Hi, we supply robotics kits to schools, and teachers keep asking for a walking humanoid that lives on the desk. I'd like us to make our own: a table-top teaching robot on two legs, with plug-in chest modules. Pupils pose it and program it, and it should walk, squat, dance and stand on one leg while it swings the other. Each hand has to carry 100 g, say a small bag by its handle. There are four modules: a display, a fan, a motion sensor and coloured lamps. Pupils swap them without tools, and one put in the wrong way round mustn't come to harm. The robot should also hear, speak, light up its face, notice things in front of it and react to touch.

It has to stand in a cupboard bay 450 mm high and 270 mm wide with its arms down, and weigh less than 2 kg so that a ten-year-old can lift it. One charge should last a one-hour lesson; reckon with 18 W on average. Schools have 12 V adapters with a 5.5 x 2.1 mm plug, so it charges from those, and it takes programs over USB-C. It's for indoors, on tables only. It will fall over a lot, and a fall mustn't break it or work its power switch. A school technician should be able to take off an arm or a leg with a screwdriver.

We expect to sell 5,000 a year, as a mid-priced product. We assemble and test here, and have moulding presses, a toolroom with mills and lathes, and some printers. Regular suppliers do our sheet metal, castings, turned parts, rubber, springs, circuit boards and cable sets.

## Design

**What one leg has to hold**

Standing on one leg sets the size of everything else. I take 1.7 kg for the whole robot, of which each leg is about 0.38 kg.

- Hip, sideways: with hips 56 mm apart and the free leg hanging straight, the standing hip holds 0.94 kg x 9.81 x 28 mm + 0.38 kg x 9.81 x 56 mm = 0.47 N m. Swinging the free leg aside raises this to an estimated 0.79 N m, still to be tested.
- Knee: fully folded at 110°, it lies 37 mm off the line from hip to ankle. 1.46 kg x 9.81 x 37 mm = 0.53 N m.
- Shoulder: the load hangs 156 mm from the roll axis. 0.1 kg x 9.81 x 156 mm = 0.15 N m, and the arm itself brings it to about 0.25 N m.

**How big, and how many joints**

| Choice | Taken | Alternative, and why it loses |
|---|---|---|
| Height and mass | 390 mm, 1.7 kg | At the limits of 450 mm and 2 kg, torques grow by 1.36: hip 1.07 N m, knee 0.72 N m, both beyond their servos |
| Leg axes | Five: hip roll and pitch, knee, ankle pitch and roll | A turning hip adds two 48 g servos; walking, squatting and balancing don't need it |
| Hip roll drive | Same servo case and motor, geared 450:1 | The 300:1 servo is rated at 0.6 N m, below 0.79 |
| Limb frames | Bent aluminium yokes, held on both sides of a servo | Moulded arms would creep under the disc screws |
| Hands | Fixed hooks | A gripper servo at the hook adds 0.048 kg x 9.81 x 156 mm = 0.07 N m at the shoulder, and an axis a side |
| Module coupling | Polarised magnetic connector | A latched plug has to be aimed, and pupils bend its pins |

Ten leg axes, three in each arm and the neck make 17.

**Servos against their loads**

The bought bus servo has a 40 x 20 x 26 mm case and a through shaft with a disc at each end, 32 mm overall.

| Axis | Needs, N m | Rated / stall, N m |
|---|---|---|
| Hip roll | 0.79 | 0.9 / 2.2 |
| Knee | 0.53 | 0.6 / 1.5 |
| Shoulder pitch and roll | 0.25 | 0.6 / 1.5 |
| Elbow | 0.11 | 0.6 / 1.5 |

Ankle pitch reaches its rating when the weight is 0.6 / (1.55 kg x 9.81) = 39 mm ahead of the ankle. Leaning as far as the toe of the pad, at 56 mm, takes 0.85 N m, which the servo can give only for moments.

**Yokes and the screws that carry a leg**

On one leg, the yoke at the hip pitch axis takes 0.79 N m as 23.5 N up one side and down the other, 33.6 mm apart. Its web bends over the 11.9 mm to its screws: 279 N mm / (9.8 mm x 1.5² / 6) = 76 MPa at the row of holes. 5052-H32 yields near 190 MPa. A 1 mm sheet would reach 171 MPa, too close for a robot that falls. A full hip stall brings the yoke's web to about 210 MPa, just past that yield, and a fall can load it as hard. The yokes are therefore of 6061-T6, which yields near 275 MPa: a stall takes them to 210 / 275 = 76 %. 5052-H32 in 2 mm would hold too, at 210 MPa x (1.5 / 2)² = 118 MPa, but it would widen the covers and bring the folded knee's yoke almost onto the back of the thigh.

Plastic under a tight screw creeps, so the leg screws bypass it. Brass sleeves stand in the saddles and the pelvis, and step screws seat on the servo cases. Dowels or half-sheared pegs square each leg yoke to what it is bolted to.

The thigh has no yoke between its two servos; its PC-ABS halves join them. The upper arm does the same in ABS.

**A torso hung between two plates**

Two 1.5 mm plates clamp the neck, shoulder pitch and hip roll servos. They are 20 mm apart and step out to 30 mm over the pelvis. The power and logic boards lie ahead of them and the battery behind. No limb hangs on the chest or the back. A hood stands 7 mm off the back and the switch rocker 5.1 mm, so a robot on its back lies on the hood.

**Modules that can't go in wrong**

Each module weighs under 10 g and is held with an estimated 8 N. Turned round, it is repelled, and a 3.5 mm key pin keeps its contacts off the chest's. The distance sensor looks out between the modules, through a window that is black to the eye and clear to infrared.

**Pieces and processes**

At 5,000 robots a year, moulds and press tools are justified. Shells part along a limb's middle, so that holes for servo collars lie in the mould's pull.

| Pieces | Material | Process and what it asks |
|---|---|---|
| Torso, head, upper arm, shin, ankle and foot shells; caps, hip covers, chest ring | ABS | Moulded; 2 mm walls, draft |
| Pelvis, thighs, saddles, hooks, guards, shin armour | PC-ABS, for knocks and loads | Moulded; the armour needs side cores |
| Module trays, lids, propeller, lead clamps | ABS | Moulded |
| Face, window, light guide, lamp lens | PC | Moulded; wider screw holes in the face, against cracking |
| Yokes | 6061-T6 | Stamped and bent in the softer T4 temper, then aged to T6; extruded collars lengthen threads in 1.5 mm sheet |
| Torso plates, sole plates, neck bracket | 5052-H32 | Stamped; the torso plates have such collars too |
| Sole and battery pads | Rubber, foam | Die-cut, adhesive-backed |
| Boards | FR4 | Etched and populated outside |

Bought: servos, battery pack, display, sensors, fan motor, speaker, switch, sockets, magnetic connectors, grommets, sleeves, dowels and screws.

**Power and leads**

The 7.4 V, 3.0 Ah pack holds 22.2 Wh, which at 18 W lasts 1.2 h. All 17 servos at rated torque take 10.9 A, which loads the 15 A main fuse to 10.9 / 15 = 73 %. If all stalled at once they would draw 27.2 A, which the fuse stands only for a while. The battery plug is rated at 15 A too, and behind a 20 A fuse it could overheat meanwhile.

Nine chains feed at most two servos each: 3.2 A at stall, through 4.7 A contacts. Leads cross the limb joints at the rear, in loops gripped at both ends by clamps or split grommets, so no swing pulls on a plug.

**Assembly and service**

1. Clamp the five torso servos and the pelvis between the plates; fit the power board.
2. Build and wire each leg aside, then hang it on its hip servo.
3. Add the arms and their covers.
4. Thread the limbs' leads through the back, plug them in and close the chest.
5. Fit hip covers, head, battery and modules.

A leg comes off after its hip covers, an arm after its shoulder caps, each with eight disc screws. Its leads unplug behind the chest, and their plugs pass the slots in the back.

**Check against the brief**

| Target | Verdict |
|---|---|
| 450 x 270 mm bay | Met in size: 390 x 239 mm; standing there switched off isn't shown |
| Under 2 kg | Met on the estimate of 1.7 kg; to be weighed |
| Walk, squat, dance | Static torques are within ratings while the weight stays within 39 mm of the ankle; motion to be tested |
| Stand on one leg | Torque met on estimate with empty hands, at 88 % of the hip's rating; for balance, the sway from servo play must be worked out against the 10 mm left at the sole's edge; to be tested |
| 100 g a hand | Met up to a level arm: 0.25 of 0.6 N m; with the arm level sideways, the hook's tip rises only 0.4 mm to keep a handle in, and higher up the handle slides out. A loaded forearm must therefore stay below level; with the arm out sideways, the elbow can turn it down by up to 80° |
| One hour at 18 W | Met with a new pack: 1.2 h; once it has lost 1 - 18 / 22.2 = 19 % of its capacity it must be replaced |
| Module swap, wrong way round | Met by magnets and key pin |
| Hear, speak, light up, sense, touch | Met: microphones, speaker, eye lamps, distance sensor, five keys |
| 12 V adapter, USB-C | Met: 5.5 x 2.1 mm socket, charger for 9 to 16 V, USB-C socket |
| Falls | To be tested; a full hip stall takes the leg yokes to 76 % of their yield; the switch is safe on a flat table. Face down, the robot lands on the fan's propeller, 8.7 mm proud of its module on a 0.8 mm shaft: the fan needs a guard that stands further out |
| Limb off with a screwdriver | Met: eight disc screws, once the covers are off |
| Mid price | Not costed; 44 moulded shapes and 17 x 5,000 = 85,000 servos a year must be priced before release |

Trade-offs I accept:

- The feet stand wide. Before lifting one, the robot must crouch about 21 mm and lean over the other, or it topples. With its arms held to that side too, its weight is then only 10 mm inside the sole's edge.
- It turns by sliding its feet.
- The joints have no brakes, so it sags when switched off. For the cupboard this stays open: unless gear friction proves to hold its straight legs, it needs a stand.
- Neck and shoulder pitch hang on one disc each.
- Step screws have 0.15 mm of play all round, so the thigh's stiffness depends on its close ribs.

design.py (build123d, millimetres) builds the pieces and their assembly, and ends with product, the parts list, where each made piece names the folder of its shop programs. Its other words: bodies: what moves as one, the first standing still; joins: how the copies of a body hold; joints: a tree, each at 0 in the pose drawn; cables: drawn only; order: each copy with the way it comes from, and how far; show: about six seconds of the product at work; yearly: how many are made in a year; spec: the ratings, loads, sizes and flows of such a product; drives: what moves each axis; tools: tool points with their payload; balances: it walks, flies, swims or balances. Part 1 of 3:

FILE: design.py
"""Teaching humanoid with 17 bus servos, hook hands and a chest bay for four plug-in modules."""

import math
from collections import defaultdict
from functools import cache

from build123d import *

# X runs to the robot's left, Y aft, Z up. A limb's piece is drawn about its link's upper axis, the torso's where they stand.

# Mouldings
WALL = 2
DRAFT = 2.5  # degrees, on walls and where the mould's halves shut on each other
PIN_DRAFT = 0.6  # degrees, on bosses, wells and ribs
RIB = 1
CORNER_R, THIN_CORNER_R, ROOT_R = WALL / 2, 0.6, 0.5  # inside corners of shells, of thin walls, and at the foot of a step
NARROW_CORNER_R = 0.7  # beside the battery's bay and the pelvis's collar holes, and in the hook's tip, where there is no room for more
BOSS_D, PILOT_D = 4.4, 1.6  # for 2 mm thread-forming screws
PC_PILOT_D = 1.8  # wider in polycarbonate, which cracks under lasting strain
WELL_D, HEAD_ROOM, WELL_FLOOR, SPIGOT = 6.8, 4.4, 1.6, 1
CLEAR_D, M2, M2_PITCH, LEAD_IN = 2.4, 2, 0.4, 0.3
SLEEVE_D, SLEEVE_BORE, SLEEVE_PRESS = 3.5, 2.2, 0.04  # brass sleeves take the pull of the screws that carry a leg
STEP_D, STEP_L, STEP_THREAD, STEP_HEAD = 2.8, 1.3, 4.5, (4.4, 1.2)  # a step screw seats on the servo, so that no shell creeps under it
STEP_HOLE, STEP_ROOM = 3.1, 4.8
CLAMP, CLAMP_GROOVE_AT, CLAMP_GROOVE, CLAMP_LEVEL = (5, 11, 3.3), 3.1, 2.3, 1.1  # takes two bus leads, which are 2.4 across
CLAMP_GRIP, CLAMP_TOOTH = 1.6, (0.8, 1.8)  # room under the tooth that presses each lead on the link; its tip and root

# Bus servo
SERVO_W, SERVO_T, SERVO_TAIL = 20, 26, 30  # the tail runs from the shaft to the far end
DISC_D, DISC_T, OVER_DISCS, DISC_CIRCLE = 18, 2.8, 32, 14
COLLAR_D, COLLAR_H, SHAFT_D = 19.6, 1, 6
FAR_HOLES = [(26.5, 6.5), (26.5, -6.5)]
NEAR_HOLES = [(10.5, 7.5), (10.5, -7.5)]
SIDE_HOLES = [(0, 7), (13.5, -7)]
CLAMP_TAPS = {"thigh": 13.5, "shin": 20}  # along the sides, on the middle plane
FACE_TAP, SIDE_TAP, END_TAP = 6, 5.5, 6.5
DOWEL_AT, DOWEL_D, DOWEL_L, DOWEL_DEPTH, DOWEL_PRESS = 5.7, 2, 8, 3.5, 0.01  # a light press, in four holes in the far end
TROUGH_AT, TROUGH_W, TROUGH_DEPTH = 20, 7, 5.5
SOCKET_AT, SOCKET_DEPTH = 4.5, 10
PLUG_W, PLUG_T, PLUG_L, PLUG_KEY, PLUG_BARB = 8, 4.5, 8, 1, 0.3  # three pins at 2.0 mm; one cut corner keys it
PLUG_WINDOW = (2 * SOCKET_AT + PLUG_W + 0.8, PLUG_T + 1.1)
SERVO_FACE, DISC_FACE = SERVO_T / 2, OVER_DISCS / 2
SHELL_FACE = SERVO_FACE + WALL
CASE_SEAT, SOCKET_FLOOR = SERVO_FACE + STEP_L, SERVO_FACE - SOCKET_DEPTH
DISC_HOLES = [(DISC_CIRCLE / 2 * math.cos(math.radians(a)), DISC_CIRCLE / 2 * math.sin(math.radians(a))) for a in range(45, 360, 90)]

# Yokes and plates
SHEET, YOKE_BEND, PLATE_BEND = 1.5, 3.2, 1.5
TAP_COLLAR_D, LEG_COLLAR, TAP_COLLAR = M2 + SHEET, 0.5, 0.7  # extruded, so that each thread is a diameter long or more
YOKE_INSIDE, YOKE_WEB_W, YOKE_END_R, YOKE_CENTRE_D, YOKE_HOLE_D = 32.1, 16, 10, 5, 2.2
YOKE_REACH, SHOULDER_REACH = 18.5, 29  # axis to the outside of the web
YOKE_TAPS = [(5, 10.5), (-5, 10.5)]  # across the leg, and from the axis toward the web
DOWEL_HOLE, DOWEL_SLOT, SHEAR_H = DOWEL_D + 0.05, 2.6, 0.9  # a hole and a slot take two dowels, or two half-sheared pegs
YOKE_FACE = YOKE_INSIDE / 2 + SHEET
COVER_SEAT = YOKE_FACE + 2
COVER_GAP = YOKE_FACE + 2  # covers pass over the heads of the disc screws
SADDLE_T, SADDLE_PLAY = 3, 0.3
PEG_D, PEG_CORE, REST_D = YOKE_CENTRE_D - 0.3, 2.3, 3  # caps and guards have a peg in the yoke's centre hole, and rest on its legs

# Skeleton
HIP_X, LEG_SPLAY = 28, 10
HIP_DROP, THIGH_L = 2 * YOKE_REACH, 41
SHIN_L = ANKLE_L = YOKE_REACH + SADDLE_T + SERVO_TAIL
SOLE_T, PAD_T = 2, 2
ANKLE_Z = YOKE_REACH + SOLE_T + PAD_T
HIP_Z = ANKLE_Z + (HIP_DROP + THIGH_L + SHIN_L + ANKLE_L) * math.cos(math.radians(LEG_SPLAY))
HIP_LEAN = 35  # the hip roll servos lean inward
SHOULDER_X, SHOULDER_Z, NECK_Z = 45.5, 279, 319  # faces of the driving discs
ARM_SPLAY, UPPER_ARM_L, ELBOW_BEND = 25, 68, 30

# Torso: outlines are (x, z), corners (x, y, z); those of symmetric pieces give the +X half
TORSO_RIM = [(29.5, 318.5), (43.6, 314.5), (44.9, 311), (44.9, 242), (32, 219.3), (6.8, 204.4)]
TORSO_BAND = 14  # depth of the nearly straight band at the seam
CHEST_Y, BAY_Y, BACK_Y = -33.5, -36, 36
CHEST_CORNERS = [(28.5, CHEST_Y, 304.8), (40.6, CHEST_Y, 297.5), (40.6, CHEST_Y, 256), (22.5, CHEST_Y, 236), (43.6, -31, 299), (43.6, -31, 256), (31.3, -24, 221), (6.6, -26, 206.8)]
BACK_CORNERS = [(31, BACK_Y, 308), (39.5, BACK_Y, 300), (39.5, BACK_Y, 243), (26, BACK_Y, 223), (6, BACK_Y, 212.5), (43.6, 27, 303), (43.6, 27, 244), (31.3, 26, 221), (6.6, 26, 206.8)]
BAY = [(28, 304.2), (38.4, 296.8), (38.4, 256), (22.3, 238)]
BAY_Z, BAY_ROW, BAY_COLUMN = 269.3, 20.2, 25.1
RING, RING_Z, RING_W, RING_PROUD = [(8.2, 8.6), (12, 4.6), (12, -1.7), (5, -8.7)], 270, 2.4, 2.3
FLANGE_W, FLANGE_T = 1.6, 1.4
MICROPHONE, MICROPHONE_D = (39.3, 265.8), 1.6
DUCT_D, SEAL_D, SEAL_T, SEAL_GAP = 4, 3.6, 0.8, 0.55  # a duct and a foam ring lead each hole to its microphone
FOIL_T, KEY_FOIL, KEY_FOIL_Y, KEY_TAIL = 0.2, (0, 311, 79, 13), (-23, -16.5), (-39.4, -19, 308.5)  # five touch keys under the chest's top facets
ANTENNA, ANTENNA_Y, ANTENNA_FEED, ANTENNA_SOCKET = (0, 231.5, 20, 6), (-34, -25), (8, -30, 231.5), (30, -26, 276.8)
TORSO_SCREWS, TORSO_MEET = [(35.5, 304.5), (32, 238)], -17
FRAME_SCREWS = [(11, 280), (11, 252)]
PELVIS = [(20.5, 238), (41.3, 211), (42.5, 206.5), (42.5, 196.5), (37.5, 189.5), (30, 186), (22, 187), (15.3, 191), (2.2, 204.5)]
PELVIS_TOP = 233
PLATE_UPPER = [(17.3, 314.5), (17.3, 285), (40.5, 285), (40.5, 260), (22, 248)]
PLATE_LOWER = [(22, 225), (4.5, 213)]
PLATE_STEP_Z, PLATE_STEP_ANGLE, PLATE_CORNER = 244.5, 40, 1.5
PLATE_WINDOW, FRAME_Z = (30, 18), 266  # the battery plug comes out through it with the pack
BATTERY, BATTERY_FLOOR, BATTERY_PLAY = (68, 19, 37), 16, 0.5
XT30, XT30_SOCKET_L, XT30_PLUG_L, XT30_PINS = (15.4, 5.6), 6, 9, [(-5.1, 0), (-0.1, 0), (5, 1), (5, -1)]  # XT30 (2+2): two poles and the thermistor's pair
FOAM = (50, 24, 1.5)
DOOR = [(4, 294.5), (7, 288), (35, 288), (38, 285), (38, 247), (35, 244), (7, 244), (4, 237.5)]
DOOR_SCREWS = [(0, 290.5), (0, 241.5)]
SWITCH_AT, SWITCH_HOLE = (-18, 298), (19.1, 12.8)
CHARGE_AT, CHARGE_D = (9.5, 298), 8.1
CHARGE_LAMP_AT, CHARGE_LAMP_D = (0, 301), 3.1
USB_AT, USB_HOLE = (21.5, 298), (9.2, 3.6)
HOOD, HOOD_FOOT, HOOD_RIB, HOOD_T, HOOD_H = (28.8, 305.9), 289.5, (-6.2, 296), 1.8, 7  # stands 1.9 over the rocker: the robot lies and falls on it
SPEAKER_AT, SPEAKER_D, SPEAKER_T = (0, 226), 20, 4
GRILLE_PITCH, GRILLE_W, GRILLE_L = 3.2, 1.4, [8, 13, 15, 13, 8]
LEAD_EXITS, LEAD_SLOT = {"arm": (34.5, 293.5, 90), "leg": (19.5, 226.5, 0)}, (9, 5.6)  # x, z and turn of the slots, which a bus plug passes
GROMMET_LIP, GROMMET_BORE, GROMMET_TWIN = 0.5, 2, 2  # the bore is tight on a bus lead

# Boards
BOARD_T, SMALL_BOARD_T, BOARD_HOLE = 1.6, 1, 2.2
POWER_BOARD, STANDOFF_L = [(30, 28), (30, -24)], 4
POWER_PLUGS = {"arm": (30, 14.1), "thigh": (30, 2.9), "shin": (30, -8.3), "torso": (21.5, -24),  # where their mouths lie on the edge; these four on both sides
               "neck": (13.5, 28), "link": (1.5, 28), "charger": (-10.5, 28), "switch": (-21.5, 28)}
BATTERY_HOLES, WIRE_HOLE, THERMISTOR_HOLES = [(-3, -6), (3, -6)], 2.15, [(9, 5), (9, 1.4)]
LOGIC_PLUGS = {"link": (0, 30), "eyes": (11, 30), "USB": (-12, 29.2), "speaker": (11, -28), "keys": (36.5, 14)}  # seen from behind
EYE_PLUG = (7, 16)
POWER_Y = -(SERVO_W / 2 + SHEET + STANDOFF_L)
LOGIC_BOARD, LOGIC_Y = [(28, 30), (36.5, 22), (36.5, 4), (41.2, 0), (41.2, -7.8), (23, -28)], -30  # about the middle of the bay
LOGIC_SCREWS = [(24, 24), (21, -22)]
STACKER, RANGE_BOARD_T, RANGE_BOARD_INSET = (3.8, 3.4, 4), 1.2, 4.2  # they bring the 1 mm high distance sensor to 0.3 from its window
EYE_BOARD, EYE_BOARD_Y = [(16.5, 45), (10, 5.5)], -13.2
EYE_SCREWS = [(0, 14), (0, 34)]

# Chest modules: X along the module, -Y out of the chest
MODULE, MODULE_H, TRAY_WALL = [(12.4, 9.5), (21.9, 0), (12.4, -9.5)], 11.8, 1.2
LID_T, MODULE_BOARD_Y, MODULE_SCREW_X = 1.5, -3, 15
LID_PLAY, GATE_ROOM = 0.15, 0.6  # the slanted edges place a lid in its tray; the long ones leave room for the vestige of its gate
PORT = (20, 4)  # magnetic connector, four pins at 2.54 mm
PORT_SUNK, PORT_PITCH = 1, 2.54
KEY_AT, KEY_D, KEY_L = (0, 6), 2.4, 3.5  # a module that is turned round is repelled, and stands on this pin 2.2 short of contact
MODULE_OFFSET = 8.6  # fan and sensor sit below the middle
DISPLAY_WINDOW, DISPLAY_PANEL = (17.5, 8.3), (22, 11, 1.4)
LAMP_D, LAMP_PITCH = 6, 8.1
SENSOR_D, SENSOR_HOLE = 7.4, 9
FAN_MOTOR_D, FAN_MOTOR_L, FAN_SHAFT_D, FAN_SHAFT_L = 6, 10, 0.8, 5
FAN_LEADS, DISPLAY_TAIL_X, DISPLAY_TAIL = [(3.6, 1.5), (3.6, -1.5)], -8, [1.8, 0.6, -0.6, -1.8]  # solder lands
HUB_D, HUB_L, HUB_Y, BLADE_T = 3.6, 4.5, -16, 1.1
HUB_BORE, HUB_BORE_L = FAN_SHAFT_D + 0.1, 3
BLADE = [(1.2, 2, 28), (6, 4.6, 26), (11, 6.2, 20), (16, 6.5, 15), (20.5, 5.6, 12), (22.5, 4, 11)]  # radius, width, pitch angle

# Head
FACE_RIM = [(12.3, 70.3), (19.6, 65.2), (25.1, 52), (19.1, 7), (17.5, 1)]
FACE_Y, FACE_BAND = -24, 8
FACE_CORNERS = [(15.8, FACE_Y, 56), (9.8, FACE_Y, 6.5), (15.6, -22.8, 58.7), (24.3, -12, 50.5), (18.3, -11.5, 7.2), (11, -19, 2.2)]
HEAD_RIM = [(12.5, 70.5), (20.5, 65.7), (26, 52), (20, 7), (18.2, 1)]
HEAD_CORNERS = [(14, 26, 55), (10.5, 24, 8), (13, 21, 63), (23, 16, 51), (17.5, 16, 8), (12, 21, 2.2)]
EYE = [(5, 39.6), (5, 42), (14.2, 42), (15.6, 43.6), (16.9, 43.2), (15.6, 39.6)]
MOUTH = [(4, 10.6), (9.3, 10.1), (9.3, 9), (4, 8.6)]
GUIDE, GUIDE_Y, GUIDE_T = [(17.8, 45), (10.3, 6)], -16, 1.3
HEAD_SCREWS, HEAD_MEET = [(9, 54), (-9, 54), (0, 24)], -10
NECK_OPENING, NECK_SHEET, NECK_END_R, NECK_W = 14.5, 2.5, 10.5, 22
NECK_UPRIGHT, NECK_HEIGHT, NECK_TAPS = 14, 19.8, [(6.5, 16), (-6.5, 16), (0, 9.3)]
NECK_BACK = NECK_UPRIGHT + NECK_SHEET

# Shoulder cap, from the disc's face outward
CAP_RIM = [(-4, 36.8), (4, 36.8), (19.3, 25.6), (17, -22.5), (4, -31), (-4, -31)]
CAP_CORNERS = [(-4, -26, 17.3), (3.3, -26, 17.3), (16.7, -24.1, 12.3), (13.8, -24.1, -8.9), (3.3, -26, -10.6), (-4, -26, -10.6)]
CHEEK_RIM = [(7, 18.4), (38.4, 13), (40.2, 10), (40.2, -7.4), (7, -23.4)]
CHEEK_CORNERS = [(11, -24, 12.8), (37, -24, 9), (37.6, -24, -6), (11, -24, -9.2)]
CAP_BASE, CAP_BAND, CHEEK_EDGE, CAP_SLOT = 0.5, 7, 20.9, (9.4, 19.5)
CAP_SCREWS, CAP_MEET, CAP_CLAMP_Y = [(8.5, 25), (5, -21.5)], -5, 24

# Upper arm and forearm
UPPER_ARM = [(4.5, 17.8), (15.3, 12.7), (18.6, -19), (15.6, -71.5), (7, -82)]
UPPER_ARM_BEVELS = [5.3, 5.3, 4.5, 2.6, 2.3, 2.6, 4.5, 5.3, 5.3, 5]
CREST = [(16, -9, -12), (14.5, -9, -56), (9.3, -17, -18), (8.5, -17, -35), (8, -16.2, -52)]
ARM_SCREWS, ARM_MEET, ARM_RIBS = [(7, -34), (-7, -34)], -7, [-12, -56]
ARM_CLAMP = (0, -UPPER_ARM_L / 2)
GUARD_RIM = [(6.7, 15.1), (17.2, -15.6), (16, -85), (-17.5, -50), (-19.3, -14.6), (-9, 14.7)]
GUARD_CORNERS = [(6, -20.9, 14.1), (16.2, -20.9, -15.6), (-18.3, -20.9, -14.7), (-8.3, -20.9, 13.7), (-16.6, -19, -49.5), (15.3, -13, -83),
                 (4.5, -23, 11.5), (-7, -23, 11.2), (-16, -23, -21), (4.3, -23, -21), (6.5, -18.3, -70)]
GUARD_HEM, GUARD_FORK = [(-24, -22.6), (20, -80)], -18
GUARD_SCREWS = [(-6, -31), (5, -44)]
WRIST_RIM, WRIST_Y = [(-14.3, -22), (12.6, -22), (13.2, -75), (5, -78.5), (-18.3, -53.2)], -13.5
WRIST_CORNERS = [(-11.5, WRIST_Y, -24), (10, WRIST_Y, -24), (10, WRIST_Y, -52), (5.8, WRIST_Y, -64), (-9.2, WRIST_Y, -59), (-12.3, WRIST_Y, -40)]
HOOK = [(-3.8, -64), (-1, -82.2), (-4, -88), (-10.7, -84.2), (-10.3, -68.7), (-17.9, -68.2), (-21.2, -87), (-10.5, -100.5), (3.2, -100), (11.4, -90.2), (14.8, -77), (9.5, -63)]
HOOK_DEPTH, HOOK_BEVELS = 9.5, [1, 1, 1, 1, 1, 1.3, 1.3, 1.3, 3, 5, 3, 1]
HOOK_SCREWS, HOOK_MEET = [(-3.3, -94.2), (-7, -54)], -1.5

# Hip cover, thigh, shin and ankle; outlines of thigh and shin are (y, z)
HIP_RIM = [(3, 14.3), (9.8, 10.3), (22, -23.3), (22.4, -46.7)]
HIP_CORNERS = [(2.7, -20.5, 13.3), (9, -20.5, 9.5), (13.4, -19.8, -7.6), (2.4, -22, 12), (7.6, -22, 8.6), (9.8, -23, -7.8), (10.5, -19, -18.5),
               (21.3, -13, -23.5), (21.7, -12.5, -41.5), (22, -7, -46.3)]
HIP_WINDOW, HIP_FORK = [(11, -18.3), (18, -23.5), (18, -50)], -12.5
HIP_SCREWS, HIP_MEET, HIP_CLAMP_Y = [(14.6, -15.2), (-14.6, -15.2)], 0, 23.2
THIGH = [(5.5, 13.3), (-5.5, 13.3), (-13.5, 5), (-13.4, -5.5), (-16.5, -22.5), (-37, -30), (-34.5, -54.3), (5.5, -54.3), (12.7, -47), (12.7, 6)]
THIGH_HALF, THIGH_RISE, THIGH_BEVELS = 17.4, 6.4, [2, 2.5, 3, 4, 2, 4.5, 2, 2, 0.9, 2]
HIP_RECESS = [(25, -11.3), (-1, -11.3), (-5.5, -17.5), (-45, -17.5), (-45, 25), (25, 25)]
KNEE_RECESS = [(25, -24), (-11.3, -24), (-11.3, -38.5), (-45, -38.5), (-45, -65), (25, -65)]
THIGH_NOTCH, THIGH_NOTCH_FLOOR = [(0.1, -22.8), (16, -22.8), (16, -12), (8, -17.2), (0.1, -17.2)], 9.5  # a plug goes in through it
KNEE_NOTCH = (-30.2, 5, 7.5)  # level, height and half width: takes the screw heads of the shin when the knee is folded
SHIN = [(13, -15), (-14.5, -15), (-15.5, -50), (-13, -58.5), (-6, -64.8), (5.5, -64.8), (13, -57)]
SHIN_BEVELS = [1, 3, 2.4, 1.8, 1.2, 1.2, 1]
LINK_TOP = -(YOKE_REACH + SADDLE_T)
SADDLE_DEPTH, SADDLE_FOOT, SADDLE_SIDE = 11.5, 14.3, (20, -15.8)
KNEE_WINGS, ANKLE_WINGS = -10.5, 5
ARMOUR_RIM, ARMOUR_Y, ARMOUR_BAND = [(23.3, 18.2), (26.6, 9.5), (26.6, -60), (23.8, -76.5)], 13, 17
ARMOUR_CORNERS = [(24.6, -13, 4), (24.8, -13, -52), (24, -16.5, -14), (24, -16.5, -44), (12, -26, -20.3), (12.6, -26, -38)]
ARMOUR_UPPER = [(19.5, 25), (19.5, -16.5), (11.5, -20.6)]
ARMOUR_LOWER = [(12.2, -37.7), (21.6, -45.3), (21.6, -85)]
ARMOUR_TRIMS = [[(15, 4), (3, 20), (15, 20)], [(15, -52), (15, -80), (0, -80)]]  # (y, z)
ARMOUR_SCREWS, ARMOUR_SEAT, ARMOUR_POST_D = [(-9.3, -37.2), (9.3, -37.2), (0, -25.3)], 24.7, 5.2  # three posts a side, in a triangle
ARMOUR_RAIL, ARMOUR_RAIL_W = 23.2, 6  # the posts bear on rails inside the side plates
ANKLE = [(17.3, -15), (15.3, -33), (15.8, -43), (13.6, -57), (5.8, -64.8)]
ANKLE_BEVELS = [2.5, 2.5, 1.8, 1.2, 1.2, 1.2, 1.8, 2.5, 2.5, 1]
ANKLE_BOSS = [(15.6, -10, -22.5), (14.4, -10, -35.5), (14, -21, -23.2), (14, -21, -27.3)]
ANKLE_NOTCH = [(11.3, -25), (11.3, -27.3), (16, -32.5), (20, -32.5), (20, -21), (15.3, -21)]

# Foot, about the ankle roll axis, X outward
FOOT_RIM = [(-14.8, -58), (27.2, -58), (38.7, -48), (38.7, 34), (29, 44), (-16.6, 44), (-26.3, 34), (-26.3, -48)]
FOOT_BOTTOM, FOOT_BAND = 0.8 - ANKLE_Z, 5.4
INSTEP = [(-18.8, -26.5, 5), (26.2, -26.5, 5), (26.2, 25, 5), (-18.8, 25, 5)]
TOE_ROOT = [(-1, -27.3, -1), (13.6, -27.3, -1)]
SHIELD = [(-10.3, -22.5, 13.1), (14.7, -22.5, 13.1), (14.7, 22.5, 13.1), (-10.3, 22.5, 13.1)]
FOOT_TROUGH = (19.6, -1.5)
FOOT_SCREWS = [(-12, -40), (24, -40), (-10, 35), (22, 35)]
FOOT_RIBS = [(x, y) for x in (-24, 36) for y in (-32, 29)]  # they bear on the sole plate
SOLE_INSET, SOLE_CORNER, PAD_HOLE, PAD_CENTRE_HOLE = 2.4, 3, 5.5, 20


# ---------------------------------------------------------------- faceted bodies and moulded features

def both(half):
    """A symmetric outline, or set of corners, from its +X half."""
    return [*half, *((-x, *rest) for x, *rest in reversed(half))]


def box(u, v, width, height):
    return [(u + a * width / 2, v + b * height / 2) for a, b in ((-1, -1), (1, -1), (1, 1), (-1, 1))]


def spot(axis, u, v, height):
    return Vector({"x": (height, u, v), "y": (u, height, v), "z": (u, v, height)}[axis])


def sides(points):
    return list(zip(points, [*points[1:], points[0]]))


def lean(height, angle=DRAFT):
    return abs(height) * math.tan(math.radians(angle))


def inset(outline, by):
    """The outline with its sides moved inward, all alike or each by its own amount."""
    turn = math.copysign(1, sum(a[0] * b[1] - a[1] * b[0] for a, b in sides(outline)))
    lines = []
    for (a, b), step in zip(sides(outline), by if isinstance(by, list) else [by] * len(outline)):
        nu, nv = turn * (a[1] - b[1]) / math.dist(a, b), turn * (b[0] - a[0]) / math.dist(a, b)
        lines.append((nu, nv, nu * a[0] + nv * a[1] + step))
    return [((c * e - f * b) / (a * e - d * b), (a * f - d * c) / (a * e - d * b)) for (a, b, c), (d, e, f) in zip([lines[-1], *lines], lines)]


def ring(outline, axis, height, by=0):
    return [spot(axis, u, v, height) for u, v in inset(outline, by)]


def closed(polygons):
    return Solid(Shell([Face(Wire.make_polygon(corners)) for corners in polygons]))


def tower(outline, axis, levels):
    """A flat-sided body through one outline at several levels (height, inset)."""
    rings = [ring(outline, axis, *level) for level in levels]
    return closed([rings[0], rings[-1], *([a, b, d, c] for low, high in zip(rings, rings[1:]) for (a, b), (c, d) in zip(sides(low), sides(high)))])


def prism(outline, axis, start, end, draft=DRAFT, true_at=None):
    """A drafted extrusion that narrows from start to end."""
    lead = 0 if true_at is None else lean(true_at - start, draft)
    return tower(outline, axis, [(start, -lead), (end, lean(end - start, draft) - lead)])


def dish(outline, axis, depth, rise, bevels, wall=0, base=0):
    """A half shell's body from its seam: drafted sides, bevels over the last rise, a flat top. With wall: the room in it."""
    way, side = math.copysign(1, depth), lean(abs(depth) - rise)
    bevels = bevels if isinstance(bevels, list) else [bevels] * len(outline)
    if not wall:
        return tower(outline, axis, [(base, 0), (base + depth - way * rise, side), (base + depth, bevels)])
    slopes = [math.atan2(bevel - side, rise) for bevel in bevels]
    knee = abs(depth) - rise - wall * math.tan(sum(slopes) / len(slopes) / 2)
    top = [bevel + wall * math.tan(math.pi / 4 - slope / 2) for bevel, slope in zip(bevels, slopes)]
    return tower(outline, axis, [(base - way, wall - lean(1)), (base + way * knee, wall + lean(knee)), (base + depth - way * wall, top)])


def facets(corners, wall=0, mouth=None):
    """The convex body over these corners. With wall: the room in it, which runs out through the face that looks toward mouth."""
    hull = ConvexPolyhedron(corners, mode=Mode.PRIVATE).solid()
    if not wall and not mouth:
        return hull
    planes = [(face.normal_at(), face.center()) for face in hull.faces()]
    planes = [(n, at + n * (1 if mouth and n.dot(Vector(mouth).normalized()) > 0.999 else -wall)) for n, at in planes]
    polygons = []
    for n, at in planes:
        polygon = [Plane(at, z_dir=n).from_local_coords(corner) for corner in box(0, 0, 400, 400)]
        for m, on in planes:
            gaps = [(p - on).dot(m) for p in polygon]
            if polygon and max(gaps) > 1e-7:
                kept = []
                for (p, q), (a, b) in zip(sides(polygon), sides(gaps)):
                    kept += [p] * (a <= 0) + ([p + (q - p) * (a / (a - b))] if a * b < 0 else [])
                polygon = kept
        polygon = [p for p, q in sides(polygon) if (p - q).length > 1e-5] if polygon else []
        polygons += [polygon] * (len(polygon) > 2)
    return closed(polygons)


def rounded(core, radius=CORNER_R):
    """A room with that radius in its corners, grown from a core that is smaller by the radius all round."""
    return core.solid().offset_3d([], radius)


def rooted(body, y, outline, radius=ROOT_R):
    """The body with a radius at the foot of the step that has this outline at y."""
    step = Face(Wire.make_polygon(ring(outline, "y", y, -radius)))
    return body.fillet(radius, [edge for edge in body.edges() if all(step.is_inside(edge @ t) for t in (0, 0.5, 1))])


def banded(rim, band, corners, axis="y", seam=0):
    """Corners of a half shell: its rim, a drafted band beside the seam, and the facets beyond."""
    return [*ring(rim, axis, seam), *ring(rim, axis, seam + band, lean(band)), *corners]


def pin(axis, at, start, end, d, draft=0):
    """A round pin of diameter d at start, which widens toward end by the draft."""
    foot, tip = spot(axis, *at, start), spot(axis, *at, end)
    plane, length = Plane(foot, z_dir=tip - foot), abs(end - start)
    return Solid.make_cone(d / 2, d / 2 + lean(length, draft), length, plane) if draft else Solid.make_cylinder(d / 2, length, plane)


def lead_in(axis, at, mouth, inward, d, size=LEAD_IN):
    """The chamfer at the mouth of a hole of diameter d."""
    return pin(axis, at, mouth + math.copysign(size + 0.2, inward), mouth, d - 0.4, 45)


def pilot(axis, at, mouth, floor, d=PILOT_D):
    return pin(axis, at, floor, mouth, d - 2 * lean(floor - mouth, PIN_DRAFT), PIN_DRAFT) + lead_in(axis, at, mouth, floor - mouth, d)


def cut(*solids):
    add(list(solids), mode=Mode.SUBTRACT)


def grow(within, *solids):
    """Adds bosses or ribs, as far as they lie within the given body."""
    add([piece for solid in solids for piece in (solid & within).solids()])


def bosses(skin, spots, tip, end, axis="y", left=WALL, pilot_d=PILOT_D):
    """Screw bosses from their tips to the wall, cored to just under the skin."""
    for at in spots:
        reach = sorted((hit.dot(spot(axis, 0, 0, 1)) for hit, _ in skin.find_intersection_points(Axis(spot(axis, *at, tip), spot(axis, 0, 0, end - tip)))), key=lambda h: abs(h - end))[0]
        stem = pin(axis, at, tip, end, BOSS_D, PIN_DRAFT)
        add((stem & skin).solids())
        cut(pilot(axis, at, tip, reach - math.copysign(left, end - tip), pilot_d))


def wells(skin, spots, foot, seat, end, axis="y", spigot=0):
    """Screw wells from outside: the head bears at seat, the well stands on foot, and a spigot centres it on a boss."""
    way = math.copysign(1, end - foot)
    for at in spots:
        add((pin(axis, at, foot - way * spigot, end, WELL_D, PIN_DRAFT) & skin).solids())
        if not skin.is_inside(spot(axis, *at, foot - way * spigot)):
            add(pin(axis, at, foot - way * spigot, way * 2, WELL_D, PIN_DRAFT))
        cut(pin(axis, at, seat, end, HEAD_ROOM, PIN_DRAFT), pin(axis, at, foot - way * 2, seat + way, CLEAR_D))
        if spigot:
            cut(pin(axis, at, foot, foot - way * 2, BOSS_D + 0.2), lead_in(axis, at, foot - way * spigot, way, BOSS_D + 0.2))


def cradle(room, ribs, servos, axis, way):
    """Ribs from the wall up to the sides of the servos; ribs and servos are outlines on the seam."""
    pockets = [prism(inset(servo, -0.1), axis, -way, way * 20, PIN_DRAFT, true_at=way * SERVO_FACE) for servo in servos]
    grow(room, *(prism(rib, axis, way * 20, way * 2, PIN_DRAFT, true_at=way * 2).cut(*pockets) for rib in ribs))


def servo_spots(at, angle, holes):
    """Holes of a servo whose tail points that way from its axis, as seen along the axis."""
    c, s = math.cos(math.radians(angle)), math.sin(math.radians(angle))
    return [(at[0] + u * c - v * s, at[1] + u * s + v * c) for u, v in holes]


def servo_outline(at, angle):
    return servo_spots(at, angle, box((SERVO_TAIL - SERVO_W / 2) / 2, 0, SERVO_TAIL + SERVO_W / 2, SERVO_W))


def collar_holes(axis, spots, way):
    for at in spots:
        cut(pin(axis, at, way * (SERVO_FACE - 0.5), way * 20, COLLAR_D + 0.2), lead_in(axis, at, way * SERVO_FACE, way, COLLAR_D + 0.2))


def case_screw_holes(axis, spots, way):
    for at in spots:
        cut(pin(axis, at, way * CASE_SEAT, way * 20, STEP_ROOM), pin(axis, at, way * (SERVO_FACE - 0.5), way * 20, STEP_HOLE))


def sleeve_holes(axis, spots, mouth, end):
    for at in spots:
        cut(pin(axis, at, mouth, end, SLEEVE_D - SLEEVE_PRESS), lead_in(axis, at, mouth, end - mouth, SLEEVE_D - SLEEVE_PRESS))


def plug_window(axis, at):
    """Lies open over both sockets of an upright servo."""
    cut(prism(box(*at, *PLUG_WINDOW), axis, SERVO_FACE - 0.5, SHELL_FACE + 1, true_at=SHELL_FACE))


def peg(skin, at, way, clamp_seat=None):
    """Enters the centre hole of a yoke's leg: it places the cover and shares the torque with its screws. It may be the boss of a lead clamp too."""
    tip = way * (DISC_FACE + 0.5)
    grow(skin, pin("y", at, tip, way * 30, PEG_D, PIN_DRAFT))
    cut(pilot("y", at, clamp_seat, tip + 1.2) if clamp_seat else pin("y", at, way * 20.8, tip, PEG_CORE, PIN_DRAFT))


def cut_above(top, axis, way):
    """What lies above an open end, with draft."""
    return prism(box(0, top + 20, 120, 40), axis, way * 30, -way, true_at=0)


def flipped(piece, plane=Plane.YZ):
    return mirror(piece, about=plane, mode=Mode.PRIVATE)


# ---------------------------------------------------------------- stamped pieces

def tap_collar(axis, at, face, height):
    return pin(axis, at, face, face + height, TAP_COLLAR_D) - pin(axis, at, face, face + height, M2)


def yoke(reach, web_hole):
    """A U about the X axis, with its web below."""
    straight = reach - SHEET - YOKE_BEND
    with BuildPart() as part:
        with BuildSketch(Plane.XZ):
            RectangleRounded(2 * YOKE_FACE, 2 * reach, YOKE_BEND + SHEET)
            RectangleRounded(YOKE_INSIDE, 2 * (reach - SHEET), YOKE_BEND, mode=Mode.SUBTRACT)
        extrude(amount=YOKE_END_R, both=True)
        with BuildSketch(Plane.YZ):
            with BuildLine():
                Polyline((YOKE_END_R, 0), (YOKE_WEB_W / 2, -straight), (YOKE_WEB_W / 2, -reach), (-YOKE_WEB_W / 2, -reach), (-YOKE_WEB_W / 2, -straight), (-YOKE_END_R, 0))
                CenterArc((0, 0), YOKE_END_R, 0, 180)
            make_face()
            Circle(YOKE_CENTRE_D / 2, mode=Mode.SUBTRACT)
            with Locations(*DISC_HOLES):
                Circle(YOKE_HOLE_D / 2, mode=Mode.SUBTRACT)
            with Locations(*((across, -along) for across, along in YOKE_TAPS)):
                Circle(M2 / 2, mode=Mode.SUBTRACT)
        extrude(amount=YOKE_FACE, both=True, mode=Mode.INTERSECT)
        with BuildSketch(Plane.XY.offset(-reach)):
            Circle(YOKE_CENTRE_D / 2)
            with Locations(*DISC_HOLES):
                Circle(web_hole / 2)
        extrude(amount=SHEET, mode=Mode.SUBTRACT)
        add([tap_collar("x", (across, -along), way * YOKE_INSIDE / 2, -way * LEG_COLLAR) for across, along in YOKE_TAPS for way in (1, -1)])
        if web_hole == M2:
            add([tap_collar("z", at, SHEET - reach, TAP_COLLAR) for at in DISC_HOLES])
    return part.part


def dowel_holes(level):
    """The hole places the sheet, the slot clocks it."""
    with BuildSketch(Plane.XY.offset(level)) as holes:
        with Locations((DOWEL_AT, 0)):
            Circle(DOWEL_HOLE / 2)
        with Locations((-DOWEL_AT, 0)):
            SlotOverall(DOWEL_SLOT, DOWEL_HOLE)
    return holes.sketch


def make_yoke():
    with BuildPart() as part:
        add(yoke(YOKE_REACH, YOKE_HOLE_D))
        extrude(dowel_holes(-YOKE_REACH), SHEET, mode=Mode.SUBTRACT)
    return part.part


SHEAR_PEGS = [(0, DOWEL_AT), (0, -DOWEL_AT)]


def make_tapped_yoke():
    """Two pegs, half sheared out of its web, square it to the yoke or the sole plate that is screwed on."""
    with BuildPart() as part:
        add(yoke(YOKE_REACH, M2))
        add([pin("z", at, -YOKE_REACH, -YOKE_REACH - SHEAR_H, DOWEL_D) for at in SHEAR_PEGS])
        cut(*(pin("z", at, SHEET - YOKE_REACH, SHEET - YOKE_REACH - SHEAR_H, DOWEL_D) for at in SHEAR_PEGS))
    return part.part


def make_shoulder_yoke():
    return yoke(SHOULDER_REACH, YOKE_HOLE_D)


def make_neck_bracket():
    """An angle on the neck's disc"""
    start = NECK_UPRIGHT - NECK_SHEET
    with BuildPart() as part:
        with BuildSketch():
            with BuildLine():
                Polyline((NECK_END_R, 0), (NECK_W / 2, start), (-NECK_W / 2, start), (-NECK_END_R, 0))
                CenterArc((0, 0), NECK_END_R, 180, 180)
            make_face()
            Circle(YOKE_CENTRE_D / 2, mode=Mode.SUBTRACT)
            with Locations(*DISC_HOLES):
                Circle(YOKE_HOLE_D / 2, mode=Mode.SUBTRACT)
        extrude(amount=NECK_SHEET)
        revolve(part.faces().sort_by(Axis.Y)[-1], Axis((0, start, 2 * NECK_SHEET), (1, 0, 0)), 90)
        extrude(part.faces().sort_by(Axis.Z)[-1], NECK_HEIGHT - 2 * NECK_SHEET)
        fillet(part.edges().filter_by(Axis.Y).group_by(Axis.Z)[-1], PLATE_CORNER)
        cut(*(pin("y", at, start, NECK_BACK, M2) for at in NECK_TAPS))
    return part.part


HIP_SERVO = ((HIP_X, HIP_Z), 90 + HIP_LEAN)
PLATE_HIP_HOLES = both(servo_spots(*HIP_SERVO, FAR_HOLES))
PLATE_SHOULDER_HOLES = both([(SHOULDER_X - DISC_FACE + across, SHOULDER_Z - along) for along, across in SIDE_HOLES])
PLATE_NECK_HOLES = [(along, NECK_Z - DISC_FACE + across) for along, across in SIDE_HOLES]
PLATE_STEP = SHELL_FACE - SERVO_W / 2
PLATE_STEP_RUN = PLATE_STEP / math.tan(math.radians(PLATE_STEP_ANGLE))


def make_torso_plate():
    """One of the two plates that hold five servos between them; it steps out over the pelvis"""
    middle = SERVO_W / 2 + SHEET / 2
    with BuildPart() as part:
        with BuildSketch(Plane.YZ):
            with BuildLine():
                FilletPolyline((middle, NECK_Z), (middle, PLATE_STEP_Z), (middle + PLATE_STEP, PLATE_STEP_Z - PLATE_STEP_RUN), (middle + PLATE_STEP, HIP_Z), radius=PLATE_BEND + SHEET / 2)
                offset(amount=SHEET / 2)
            make_face()
        extrude(amount=SHOULDER_X, both=True)
        with BuildSketch(Plane.XZ) as outline:
            Polygon(*both(PLATE_UPPER + PLATE_LOWER)[::-1], align=None)
            fillet(outline.vertices(), PLATE_CORNER)
            with Locations((0, FRAME_Z)):
                RectangleRounded(*PLATE_WINDOW, PLATE_CORNER * 2, mode=Mode.SUBTRACT)
            with Locations(*PLATE_HIP_HOLES, *PLATE_SHOULDER_HOLES, *set(both(PLATE_NECK_HOLES))):
                Circle(CLEAR_D / 2, mode=Mode.SUBTRACT)
            with Locations(*both(FRAME_SCREWS)):
                Circle(M2 / 2, mode=Mode.SUBTRACT)
        extrude(amount=-2 * SHELL_FACE, mode=Mode.INTERSECT)
        add([tap_collar("y", at, SERVO_W / 2, -TAP_COLLAR) for at in both(FRAME_SCREWS)])
    return part.part


def make_sole_plate():
    with BuildPart() as part:
        with BuildSketch() as outline:
            Polygon(*inset(FOOT_RIM, SOLE_INSET), align=None)
            fillet(outline.vertices(), SOLE_CORNER)
            with Locations(*DISC_HOLES, *FOOT_SCREWS):
                Circle(CLEAR_D / 2, mode=Mode.SUBTRACT)
        extrude(amount=SOLE_T / 2, both=True)
        extrude(dowel_holes(0), SOLE_T / 2, both=True, mode=Mode.SUBTRACT)
    return part.part


def make_sole_pad():
    with BuildPart() as part:
        with BuildSketch() as outline:
            Polygon(*inset(FOOT_RIM, SOLE_INSET), align=None)
            fillet(outline.vertices(), SOLE_CORNER)
            Circle(PAD_CENTRE_HOLE / 2, mode=Mode.SUBTRACT)
            with Locations(*FOOT_SCREWS):
                Circle(PAD_HOLE / 2, mode=Mode.SUBTRACT)
        extrude(amount=PAD_T / 2, both=True)
    return part.part


def make_battery_pad():
    with BuildPart() as part:
        with BuildSketch():
            RectangleRounded(*FOAM[:2], SOLE_CORNER)
        extrude(amount=FOAM[2])
    return part.part


# ---------------------------------------------------------------- torso

def torso_body(way, wall=0):
    return facets(banded(both(TORSO_RIM), way * TORSO_BAND, both(BACK_CORNERS if way > 0 else CHEST_CORNERS)), wall, wall and (0, -way, 0))


def chest_room(lining=0):
    return rounded(torso_body(-1, WALL + CORNER_R), CORNER_R - lining)


def bay_body():
    return dish(both(BAY), "y", BAY_Y - CHEST_Y - 2, 1.5, 1.5, base=CHEST_Y + 2)


def bay_room():
    return rounded(prism(inset(both(BAY), WALL + CORNER_R), "y", CHEST_Y + WALL + 1, BAY_Y + WALL + CORNER_R, true_at=CHEST_Y + WALL))


def torso_openings(way):
    """Notches in the seam for the neck, the shoulders and the pelvis."""
    r = COLLAR_D / 2 + 0.3
    notch = [(-r - 0.3, -1), (r + 0.3, -1), (r, r * 0.42), (r * 0.42, r), (-r * 0.42, r), (-r, r * 0.42)]
    cut(prism([(across, way * deep) for across, deep in notch], "z", NECK_Z - 5, NECK_Z + 1, 0),
        prism([(way * deep, SHOULDER_Z + across) for across, deep in notch], "x", -SHOULDER_X, SHOULDER_X, 0),
        prism(inset(both(PELVIS), -0.3), "y", -way, way * (SHELL_FACE + 0.3), PIN_DRAFT, true_at=way * SHELL_FACE))


MODULE_PLACES = {"Display": (0, BAY_ROW, 0), "Lamp": (0, -BAY_ROW, 0), "Fan": (-BAY_COLUMN, 0, 90), "Sensor": (BAY_COLUMN, 0, 90)}  # x, z, turn


def port_slot(start, end):
    with BuildPart() as slot:
        with BuildSketch(Plane.XZ.offset(-start)):
            SlotOverall(PORT[0] + 0.4, PORT[1] + 0.4)
        extrude(amount=start - end)
    return slot.part


@cache
def chest_skin():
    return rooted(torso_body(-1) + bay_body(), CHEST_Y, both(BAY))


def make_chest():
    with BuildPart() as part:
        add(chest_skin())
        cut(chest_room(), bay_room())
        torso_openings(-1)
        cut(prism(box(0, NECK_Z - 2, 5, 8), "y", 0, -TORSO_BAND))  # the eye lead passes ahead of the neck's disc
        bosses(chest_skin(), both(TORSO_SCREWS), TORSO_MEET, BAY_Y - 1)
        bosses(chest_skin(), [(x, BAY_Z + z) for x, z in both(LOGIC_SCREWS)], LOGIC_Y, BAY_Y - 1, left=1)
        cut(prism(inset([(x, RING_Z + z) for x, z in both(RING)], -0.1), "y", BAY_Y + WALL + 1, BAY_Y - 1, PIN_DRAFT, true_at=BAY_Y))
        port = port_slot(BAY_Y + WALL + 1, BAY_Y - 1) + pin("y", KEY_AT, BAY_Y + WALL + 1, BAY_Y - 1, KEY_D + 0.5)
        cut(*(Location((x, 0, BAY_Z + z), (0, turn, 0)) * port for x, z, turn in MODULE_PLACES.values()))
        grow(chest_skin(), *(pin("y", at, LOGIC_Y - SEAL_GAP, CHEST_Y + 1, DUCT_D) for at in both([MICROPHONE])))
        cut(*(pin("y", at, LOGIC_Y, BAY_Y - 1, MICROPHONE_D) for at in both([MICROPHONE])))
    return part.part


def battery_bay(wall=0):
    opening = box(0, FRAME_Z, BATTERY[0] + 2 * BATTERY_PLAY, BATTERY[2] + 2 * BATTERY_PLAY)
    return rounded(prism(inset(opening, CORNER_R), "y", BACK_Y + 1, BATTERY_FLOOR + CORNER_R, 1, true_at=BATTERY_FLOOR), CORNER_R + wall)


def hood():
    """Over the switch and the sockets, with a rib between them."""
    (x, z), (rib_x, rib_foot) = HOOD, HOOD_RIB
    rib = [(rib_x - HOOD_T / 2, z), (rib_x - HOOD_T / 2, rib_foot), (rib_x + HOOD_T / 2, rib_foot), (rib_x + HOOD_T / 2, z)]
    return prism([*both([(x, z), (x, HOOD_FOOT), (x + HOOD_T, HOOD_FOOT), (x + HOOD_T, z + HOOD_T)]), *rib], "y", BACK_Y - 0.5, BACK_Y + HOOD_H, 1.5, true_at=BACK_Y)


@cache
def back_skin():
    return torso_body(1) + hood() - battery_bay()


def make_back():
    inside = BACK_Y - WALL
    with BuildPart() as part:
        add(back_skin())
        cut(rounded(torso_body(1, WALL + NARROW_CORNER_R) - battery_bay(WALL + NARROW_CORNER_R), NARROW_CORNER_R))
        torso_openings(1)
        wells(back_skin(), both(TORSO_SCREWS), TORSO_MEET, TORSO_MEET + WELL_FLOOR, BACK_Y + 1, spigot=SPIGOT)
        wells(back_skin(), both(FRAME_SCREWS), SERVO_W / 2 + SHEET, SERVO_W / 2 + SHEET + WELL_FLOOR, BATTERY_FLOOR + 1)
        for at in DOOR_SCREWS:
            add(pin("y", at, inside - 4.5, inside + 1, BOSS_D, PIN_DRAFT))
            cut(pilot("y", at, BACK_Y, inside - 3))
        add(pin("y", SPEAKER_AT, inside - 2.5, inside + 1, SPEAKER_D + 2.6) - pin("y", SPEAKER_AT, inside - 3, inside, SPEAKER_D + 0.2))
        with BuildSketch(Plane.XZ.offset(-BACK_Y)):
            for row, length in enumerate(GRILLE_L):
                with Locations((SPEAKER_AT[0], SPEAKER_AT[1] + (row - 2) * GRILLE_PITCH)):
                    SlotOverall(length, GRILLE_W)
            with Locations(SWITCH_AT):
                Rectangle(*SWITCH_HOLE)
            with Locations(CHARGE_AT):
                Circle(CHARGE_D / 2)
            with Locations(CHARGE_LAMP_AT):
                Circle(CHARGE_LAMP_D / 2)
            with Locations(USB_AT):
                SlotOverall(*USB_HOLE)
            for x, z, turn in both(list(LEAD_EXITS.values())):
                with Locations((x, z)):
                    RectangleRounded(*LEAD_SLOT, 0.6, rotation=turn)
        extrude(amount=WALL + 0.4, mode=Mode.SUBTRACT)
        with BuildSketch(Plane.XZ.offset(-BATTERY_FLOOR)):
            with Locations((0, FRAME_Z)):
                RectangleRounded(*PLATE_WINDOW, PLATE_CORNER * 2)
        extrude(amount=WALL, mode=Mode.SUBTRACT)
    return part.part


def door_skin():
    return dish(both(DOOR), "y", WALL, 0.7, 0.8, base=BACK_Y)


def make_battery_door():
    with BuildPart() as part:
        add(door_skin())
        cut(*(pin("y", at, BACK_Y - 1, BACK_Y + WALL + 1, CLEAR_D) for at in DOOR_SCREWS))
    return part.part


def pelvis_body(wall=0):
    return dish(both(PELVIS), "y", -SHELL_FACE, 4, 2.6, wall)


@cache
def pelvis_skin():
    return pelvis_body() - cut_above(PELVIS_TOP, "y", -1)


def make_pelvis():
    """Front or rear half of the two pods round the hip roll servos."""
    sockets = servo_spots(*HIP_SERVO, box(TROUGH_AT, 0, *PLUG_WINDOW[::-1]))
    with BuildPart() as part:
        add(pelvis_skin())
        cut(rounded(pelvis_body(WALL + NARROW_CORNER_R), NARROW_CORNER_R))
        collar_holes("y", both([HIP_SERVO[0]]), -1)
        sleeve_holes("y", PLATE_HIP_HOLES, -SHELL_FACE, 1 - SERVO_FACE)
        cut(*(prism([(side * x, z) for x, z in sockets], "y", 0.5 - SERVO_FACE, -SHELL_FACE - 1) for side in (1, -1)))
    return part.part


RING_BACK, WINDOW_BACK = BAY_Y + WALL + FLANGE_T, LOGIC_Y - 0.1


@cache
def ring_skin():
    return prism(both(RING), "y", RING_BACK - 1, BAY_Y - RING_PROUD, 1, true_at=BAY_Y + WALL) + prism(inset(both(RING), -FLANGE_W), "y", RING_BACK, BAY_Y + WALL)


def make_chest_ring():
    with BuildPart() as part:
        add(ring_skin())
        cut(prism(inset(both(RING), RING_W), "y", RING_BACK + 1, BAY_Y - RING_PROUD - 1, 1, true_at=BAY_Y - RING_PROUD))
        chamfer(part.faces().sort_by(Axis.Y)[-1].inner_wires()[0].edges(), LEAD_IN)  # leads the window in, and clears the root of its flange
    return part.part


@cache
def window_skin():
    pane = prism(inset(both(RING), RING_W + 0.1), "y", RING_BACK + 1, BAY_Y - RING_PROUD + 0.6, 1, true_at=BAY_Y - RING_PROUD)
    return rooted(pane + prism(inset(both(RING), RING_W - 1.2), "y", WINDOW_BACK, RING_BACK), RING_BACK, inset(both(RING), RING_W))


def make_chest_window():
    """Of a grade that is black to the eye and clear to the infrared distance sensor behind it"""
    with BuildPart() as part:
        add(window_skin())
        core = prism(inset(both(RING), RING_W + 1.2 + THIN_CORNER_R), "y", LOGIC_Y + 1, BAY_Y - RING_PROUD + 1.8 + THIN_CORNER_R, 1, true_at=BAY_Y - RING_PROUD)
        cut(rounded(core, THIN_CORNER_R))
    return part.part


# ---------------------------------------------------------------- chest modules

MODULE_SCREWS = both([(MODULE_SCREW_X, 0)])
MODULE_BOARD_TOP, LID_BACK = MODULE_BOARD_Y - SMALL_BOARD_T, LID_T - MODULE_H
LID_RIM = inset(both(MODULE), [TRAY_WALL + gap for gap in (LID_PLAY, LID_PLAY, GATE_ROOM) * 2])
FAN_AT = SENSOR_AT = (MODULE_OFFSET, 0)
FAN_NOSE = MODULE_BOARD_TOP - FAN_MOTOR_L
LAMPS = [(k * LAMP_PITCH, 0) for k in (-1, 0, 1)]


@cache
def tray_skin():
    return prism(both(MODULE), "y", -MODULE_H, 0, 1) + pin("y", KEY_AT, KEY_L, 0, KEY_D - 2 * lean(KEY_L, 4), 4)


def make_module_tray():
    with BuildPart() as part:
        add(tray_skin())
        cut(rounded(prism(inset(both(MODULE), TRAY_WALL + THIN_CORNER_R), "y", -MODULE_H - 1, -TRAY_WALL - THIN_CORNER_R, 1, true_at=-MODULE_H), THIN_CORNER_R))
        wells(tray_skin(), MODULE_SCREWS, MODULE_BOARD_Y, MODULE_BOARD_Y + TRAY_WALL, 1)
        cut(port_slot(1, MODULE_BOARD_Y - 1))
    return part.part


@cache
def lid_skin():
    plate = prism(LID_RIM, "y", LID_BACK, -MODULE_H)
    tips = plate.edges().sort_by(Axis.X)
    return plate.fillet(THIN_CORNER_R - LID_PLAY, [tips[0], tips[-1]])


@cache
def fan_lid_skin():
    return lid_skin() + pin("y", FAN_AT, FAN_NOSE - TRAY_WALL, 0.5 - MODULE_H, FAN_MOTOR_D + 2 * TRAY_WALL, DRAFT)

def lid(skin, *openings):
    with BuildPart() as part:
        add(skin)
        for at in MODULE_SCREWS:
            add(pin("y", at, MODULE_BOARD_TOP, LID_BACK - 0.5, BOSS_D - 0.4, PIN_DRAFT))
            cut(pilot("y", at, MODULE_BOARD_TOP, LID_BACK))
        cut(*openings)
    return part.part


def make_display_lid():
    return lid(lid_skin(), prism(box(0, 0, *DISPLAY_WINDOW), "y", LID_BACK + 1, -MODULE_H - 1, true_at=-MODULE_H))


def make_lamp_lid():
    return lid(lid_skin(), *(pin("y", at, LID_BACK + 1, -MODULE_H - 1, LAMP_D + 0.2) for at in LAMPS))


def make_sensor_lid():
    return lid(lid_skin(), pin("y", SENSOR_AT, LID_BACK + 0.01, -MODULE_H - 1, SENSOR_HOLE - 0.4))


def make_fan_lid():
    return lid(fan_lid_skin(), pin("y", FAN_AT, FAN_NOSE, LID_BACK + 1, FAN_MOTOR_D + 0.1, PIN_DRAFT), pin("y", FAN_AT, FAN_NOSE + 1, FAN_NOSE - 3, FAN_SHAFT_D + 1))


LENS_BACK = LID_BACK + TRAY_WALL


@cache
def lens_skin():
    strip = prism(box(0, 0, 2 * LAMP_PITCH + LAMP_D + 2, LAMP_D + 3), "y", LENS_BACK, LID_BACK)
    return strip + [pin("y", at, -MODULE_H - 0.3, LID_BACK + 0.5, LAMP_D, PIN_DRAFT) for at in LAMPS]


def make_lamp_lens():
    """Three diffusers on one strip."""
    with BuildPart() as part:
        add(lens_skin())
        cut(*(pin("y", at, 0.9 - MODULE_H, LENS_BACK + 1, LAMP_D - 2 * TRAY_WALL, PIN_DRAFT) for at in LAMPS))
    return part.part


def blade(down_to=None):
    """One twisted blade along X; with down_to, only the steel under it."""
    sections = []
    for radius, width, pitch in BLADE:
        edges = [(way * width / 2, HUB_L / 2 + way * lean(width / 2, pitch)) for way in (-1, 1)]
        lower = [(y, z - BLADE_T / 2) for y, z in edges]
        corners = [*lower, *((y, z + BLADE_T / 2) for y, z in edges[::-1])] if down_to is None else [*((y + math.copysign(lean(z - down_to, 4), y), down_to) for y, z in lower), *lower[::-1]]
        sections.append(Wire.make_polygon([(radius, y, z) for y, z in corners]))
    return Solid.make_loft(sections, ruled=True)


def make_propeller():
    with BuildPart() as part:
        with BuildSketch():
            Circle(HUB_D / 2)
        extrude(amount=HUB_L)
        fillet(part.edges().sort_by(Axis.Z)[-1], 1)
        with PolarLocations(0, 2):
            add(blade())
        cut(pin("z", (0, 0), 0, HUB_BORE_L, HUB_BORE))
    return part.part


# ---------------------------------------------------------------- head

def face_body(wall=0):
    return facets(banded(both(FACE_RIM), -FACE_BAND, both(FACE_CORNERS)), wall, wall and (0, 1, 0))


def head_body(wall=0):
    return facets(banded(both(HEAD_RIM), FACE_BAND, both(HEAD_CORNERS)), wall, wall and (0, -1, 0))


face_skin, head_skin = cache(face_body), cache(head_body)
SLITS = [EYE, [(-x, z) for x, z in EYE], both(MOUTH)]


def make_face_plate():
    with BuildPart() as part:
        add(face_skin())
        cut(face_body(WALL), prism(box(0, 0, 2 * NECK_OPENING - 2, 11), "y", 1, -NECK_OPENING))
        bosses(face_skin(), HEAD_SCREWS, HEAD_MEET, FACE_Y - 1, pilot_d=PC_PILOT_D)
        bosses(face_skin(), EYE_SCREWS, GUIDE_Y, FACE_Y - 1, pilot_d=PC_PILOT_D)
        cut(*(prism(inset(slit, -0.1), "y", GUIDE_Y, FACE_Y - 1, PIN_DRAFT, true_at=FACE_Y) for slit in SLITS))
    return part.part


def make_head_shell():
    with BuildPart() as part:
        add(head_skin())
        cut(head_body(WALL), prism(box(0, 0, 2 * NECK_OPENING - 2, 11), "y", -1, NECK_BACK + 0.5))
        wells(head_skin(), HEAD_SCREWS, HEAD_MEET, HEAD_MEET + WELL_FLOOR, 30, spigot=SPIGOT)
        wells(head_skin(), NECK_TAPS, NECK_BACK, NECK_BACK + NECK_SHEET, 30)
    return part.part


def make_light_guide():
    """Carries the light of the eye board to both eyes and the mouth."""
    with BuildPart() as part:
        add(prism(both(GUIDE), "y", GUIDE_Y + GUIDE_T, GUIDE_Y))
        grow(face_skin(), *(prism(slit, "y", GUIDE_Y + 0.5, FACE_Y - 1, PIN_DRAFT, true_at=FACE_Y) for slit in SLITS))
        add([pin("y", at, EYE_BOARD_Y, GUIDE_Y + 0.5, BOSS_D + 0.4) for at in EYE_SCREWS])
        cut(*(pin("y", at, 0, GUIDE_Y - 1, CLEAR_D) for at in EYE_SCREWS), pin("y", HEAD_SCREWS[-1], 0, GUIDE_Y - 1, BOSS_D + 1))
    return part.part


# ---------------------------------------------------------------- arms: the left one's pieces, and their mirror images

def cap_bodies(wall=0):
    mouth = wall and (0, 1, 0)
    return [facets(banded(CAP_RIM, -CAP_BAND, CAP_CORNERS), wall, mouth), facets(banded(CHEEK_RIM, -CHEEK_EDGE, CHEEK_CORNERS), wall, mouth)]


@cache
def cap_skin():
    base, cheek = cap_bodies()
    return base + cheek - prism(box(CAP_BASE - 10, 0, 20, 100), "y", -30, 1, true_at=0)


@cache
def cap_shell():
    with BuildPart() as part:
        add(cap_skin())
        cut(*cap_bodies(WALL))
        cut(prism(box(CAP_SLOT[0] + 20, CAP_SLOT[1] - 30, 40, 60), "y", 1, -COVER_GAP, 1, true_at=-COVER_GAP))
    return part.part


CAP_TAPS = [(SHOULDER_REACH - along, across) for across, along in YOKE_TAPS]


def make_front_cap_left():
    with BuildPart() as part:
        add(cap_shell())
        bosses(cap_skin(), CAP_SCREWS, CAP_MEET, -30)
        grow(cap_skin(), *(pin("y", at, -YOKE_FACE, -30, REST_D, PIN_DRAFT) for at in CAP_TAPS))
        peg(cap_skin(), (SHOULDER_REACH, 0), -1)
    return part.part


def make_rear_cap_left():
    skin = flipped(cap_skin(), Plane.XZ)
    with BuildPart() as part:
        add(flipped(cap_shell(), Plane.XZ))
        wells(skin, CAP_SCREWS, CAP_MEET, CAP_MEET + WELL_FLOOR, 30, spigot=SPIGOT)
        wells(skin, CAP_TAPS, YOKE_FACE, COVER_SEAT, 30)
        peg(skin, (SHOULDER_REACH, 0), 1, CAP_CLAMP_Y)
    return part.part


def make_front_cap_right():
    return flipped(make_front_cap_left())


def make_rear_cap_right():
    return flipped(make_rear_cap_left())


ARM_SERVOS = [((0, 0), -90), ((0, -UPPER_ARM_L), 90)]
ARM_CASE_SCREWS = [at for servo in ARM_SERVOS for at in servo_spots(*servo, FAR_HOLES)]


def upper_arm_body(way, wall=0):
    return dish(both(UPPER_ARM), "y", way * SHELL_FACE, 8.5, UPPER_ARM_BEVELS, wall)


@cache
def upper_arm_skin(way):
    return upper_arm_body(way) + facets(both(CREST)) if way < 0 else upper_arm_body(way)


def upper_arm_half(way):
    add(upper_arm_skin(way))
    cut(upper_arm_body(way, WALL), *[facets(both(CREST), WALL, (0, 1, 0))] * (way < 0))
    cradle(upper_arm_body(way, WALL / 2), [box(0, z, 40, RIB) for z in ARM_RIBS], [servo_outline(*servo) for servo in ARM_SERVOS], "y", way)
    collar_holes("y", [at for at, _ in ARM_SERVOS], way)


def make_upper_arm_front():
    with BuildPart() as part:
        upper_arm_half(-1)
        bosses(upper_arm_skin(-1), ARM_SCREWS, ARM_MEET, -20)
    return part.part
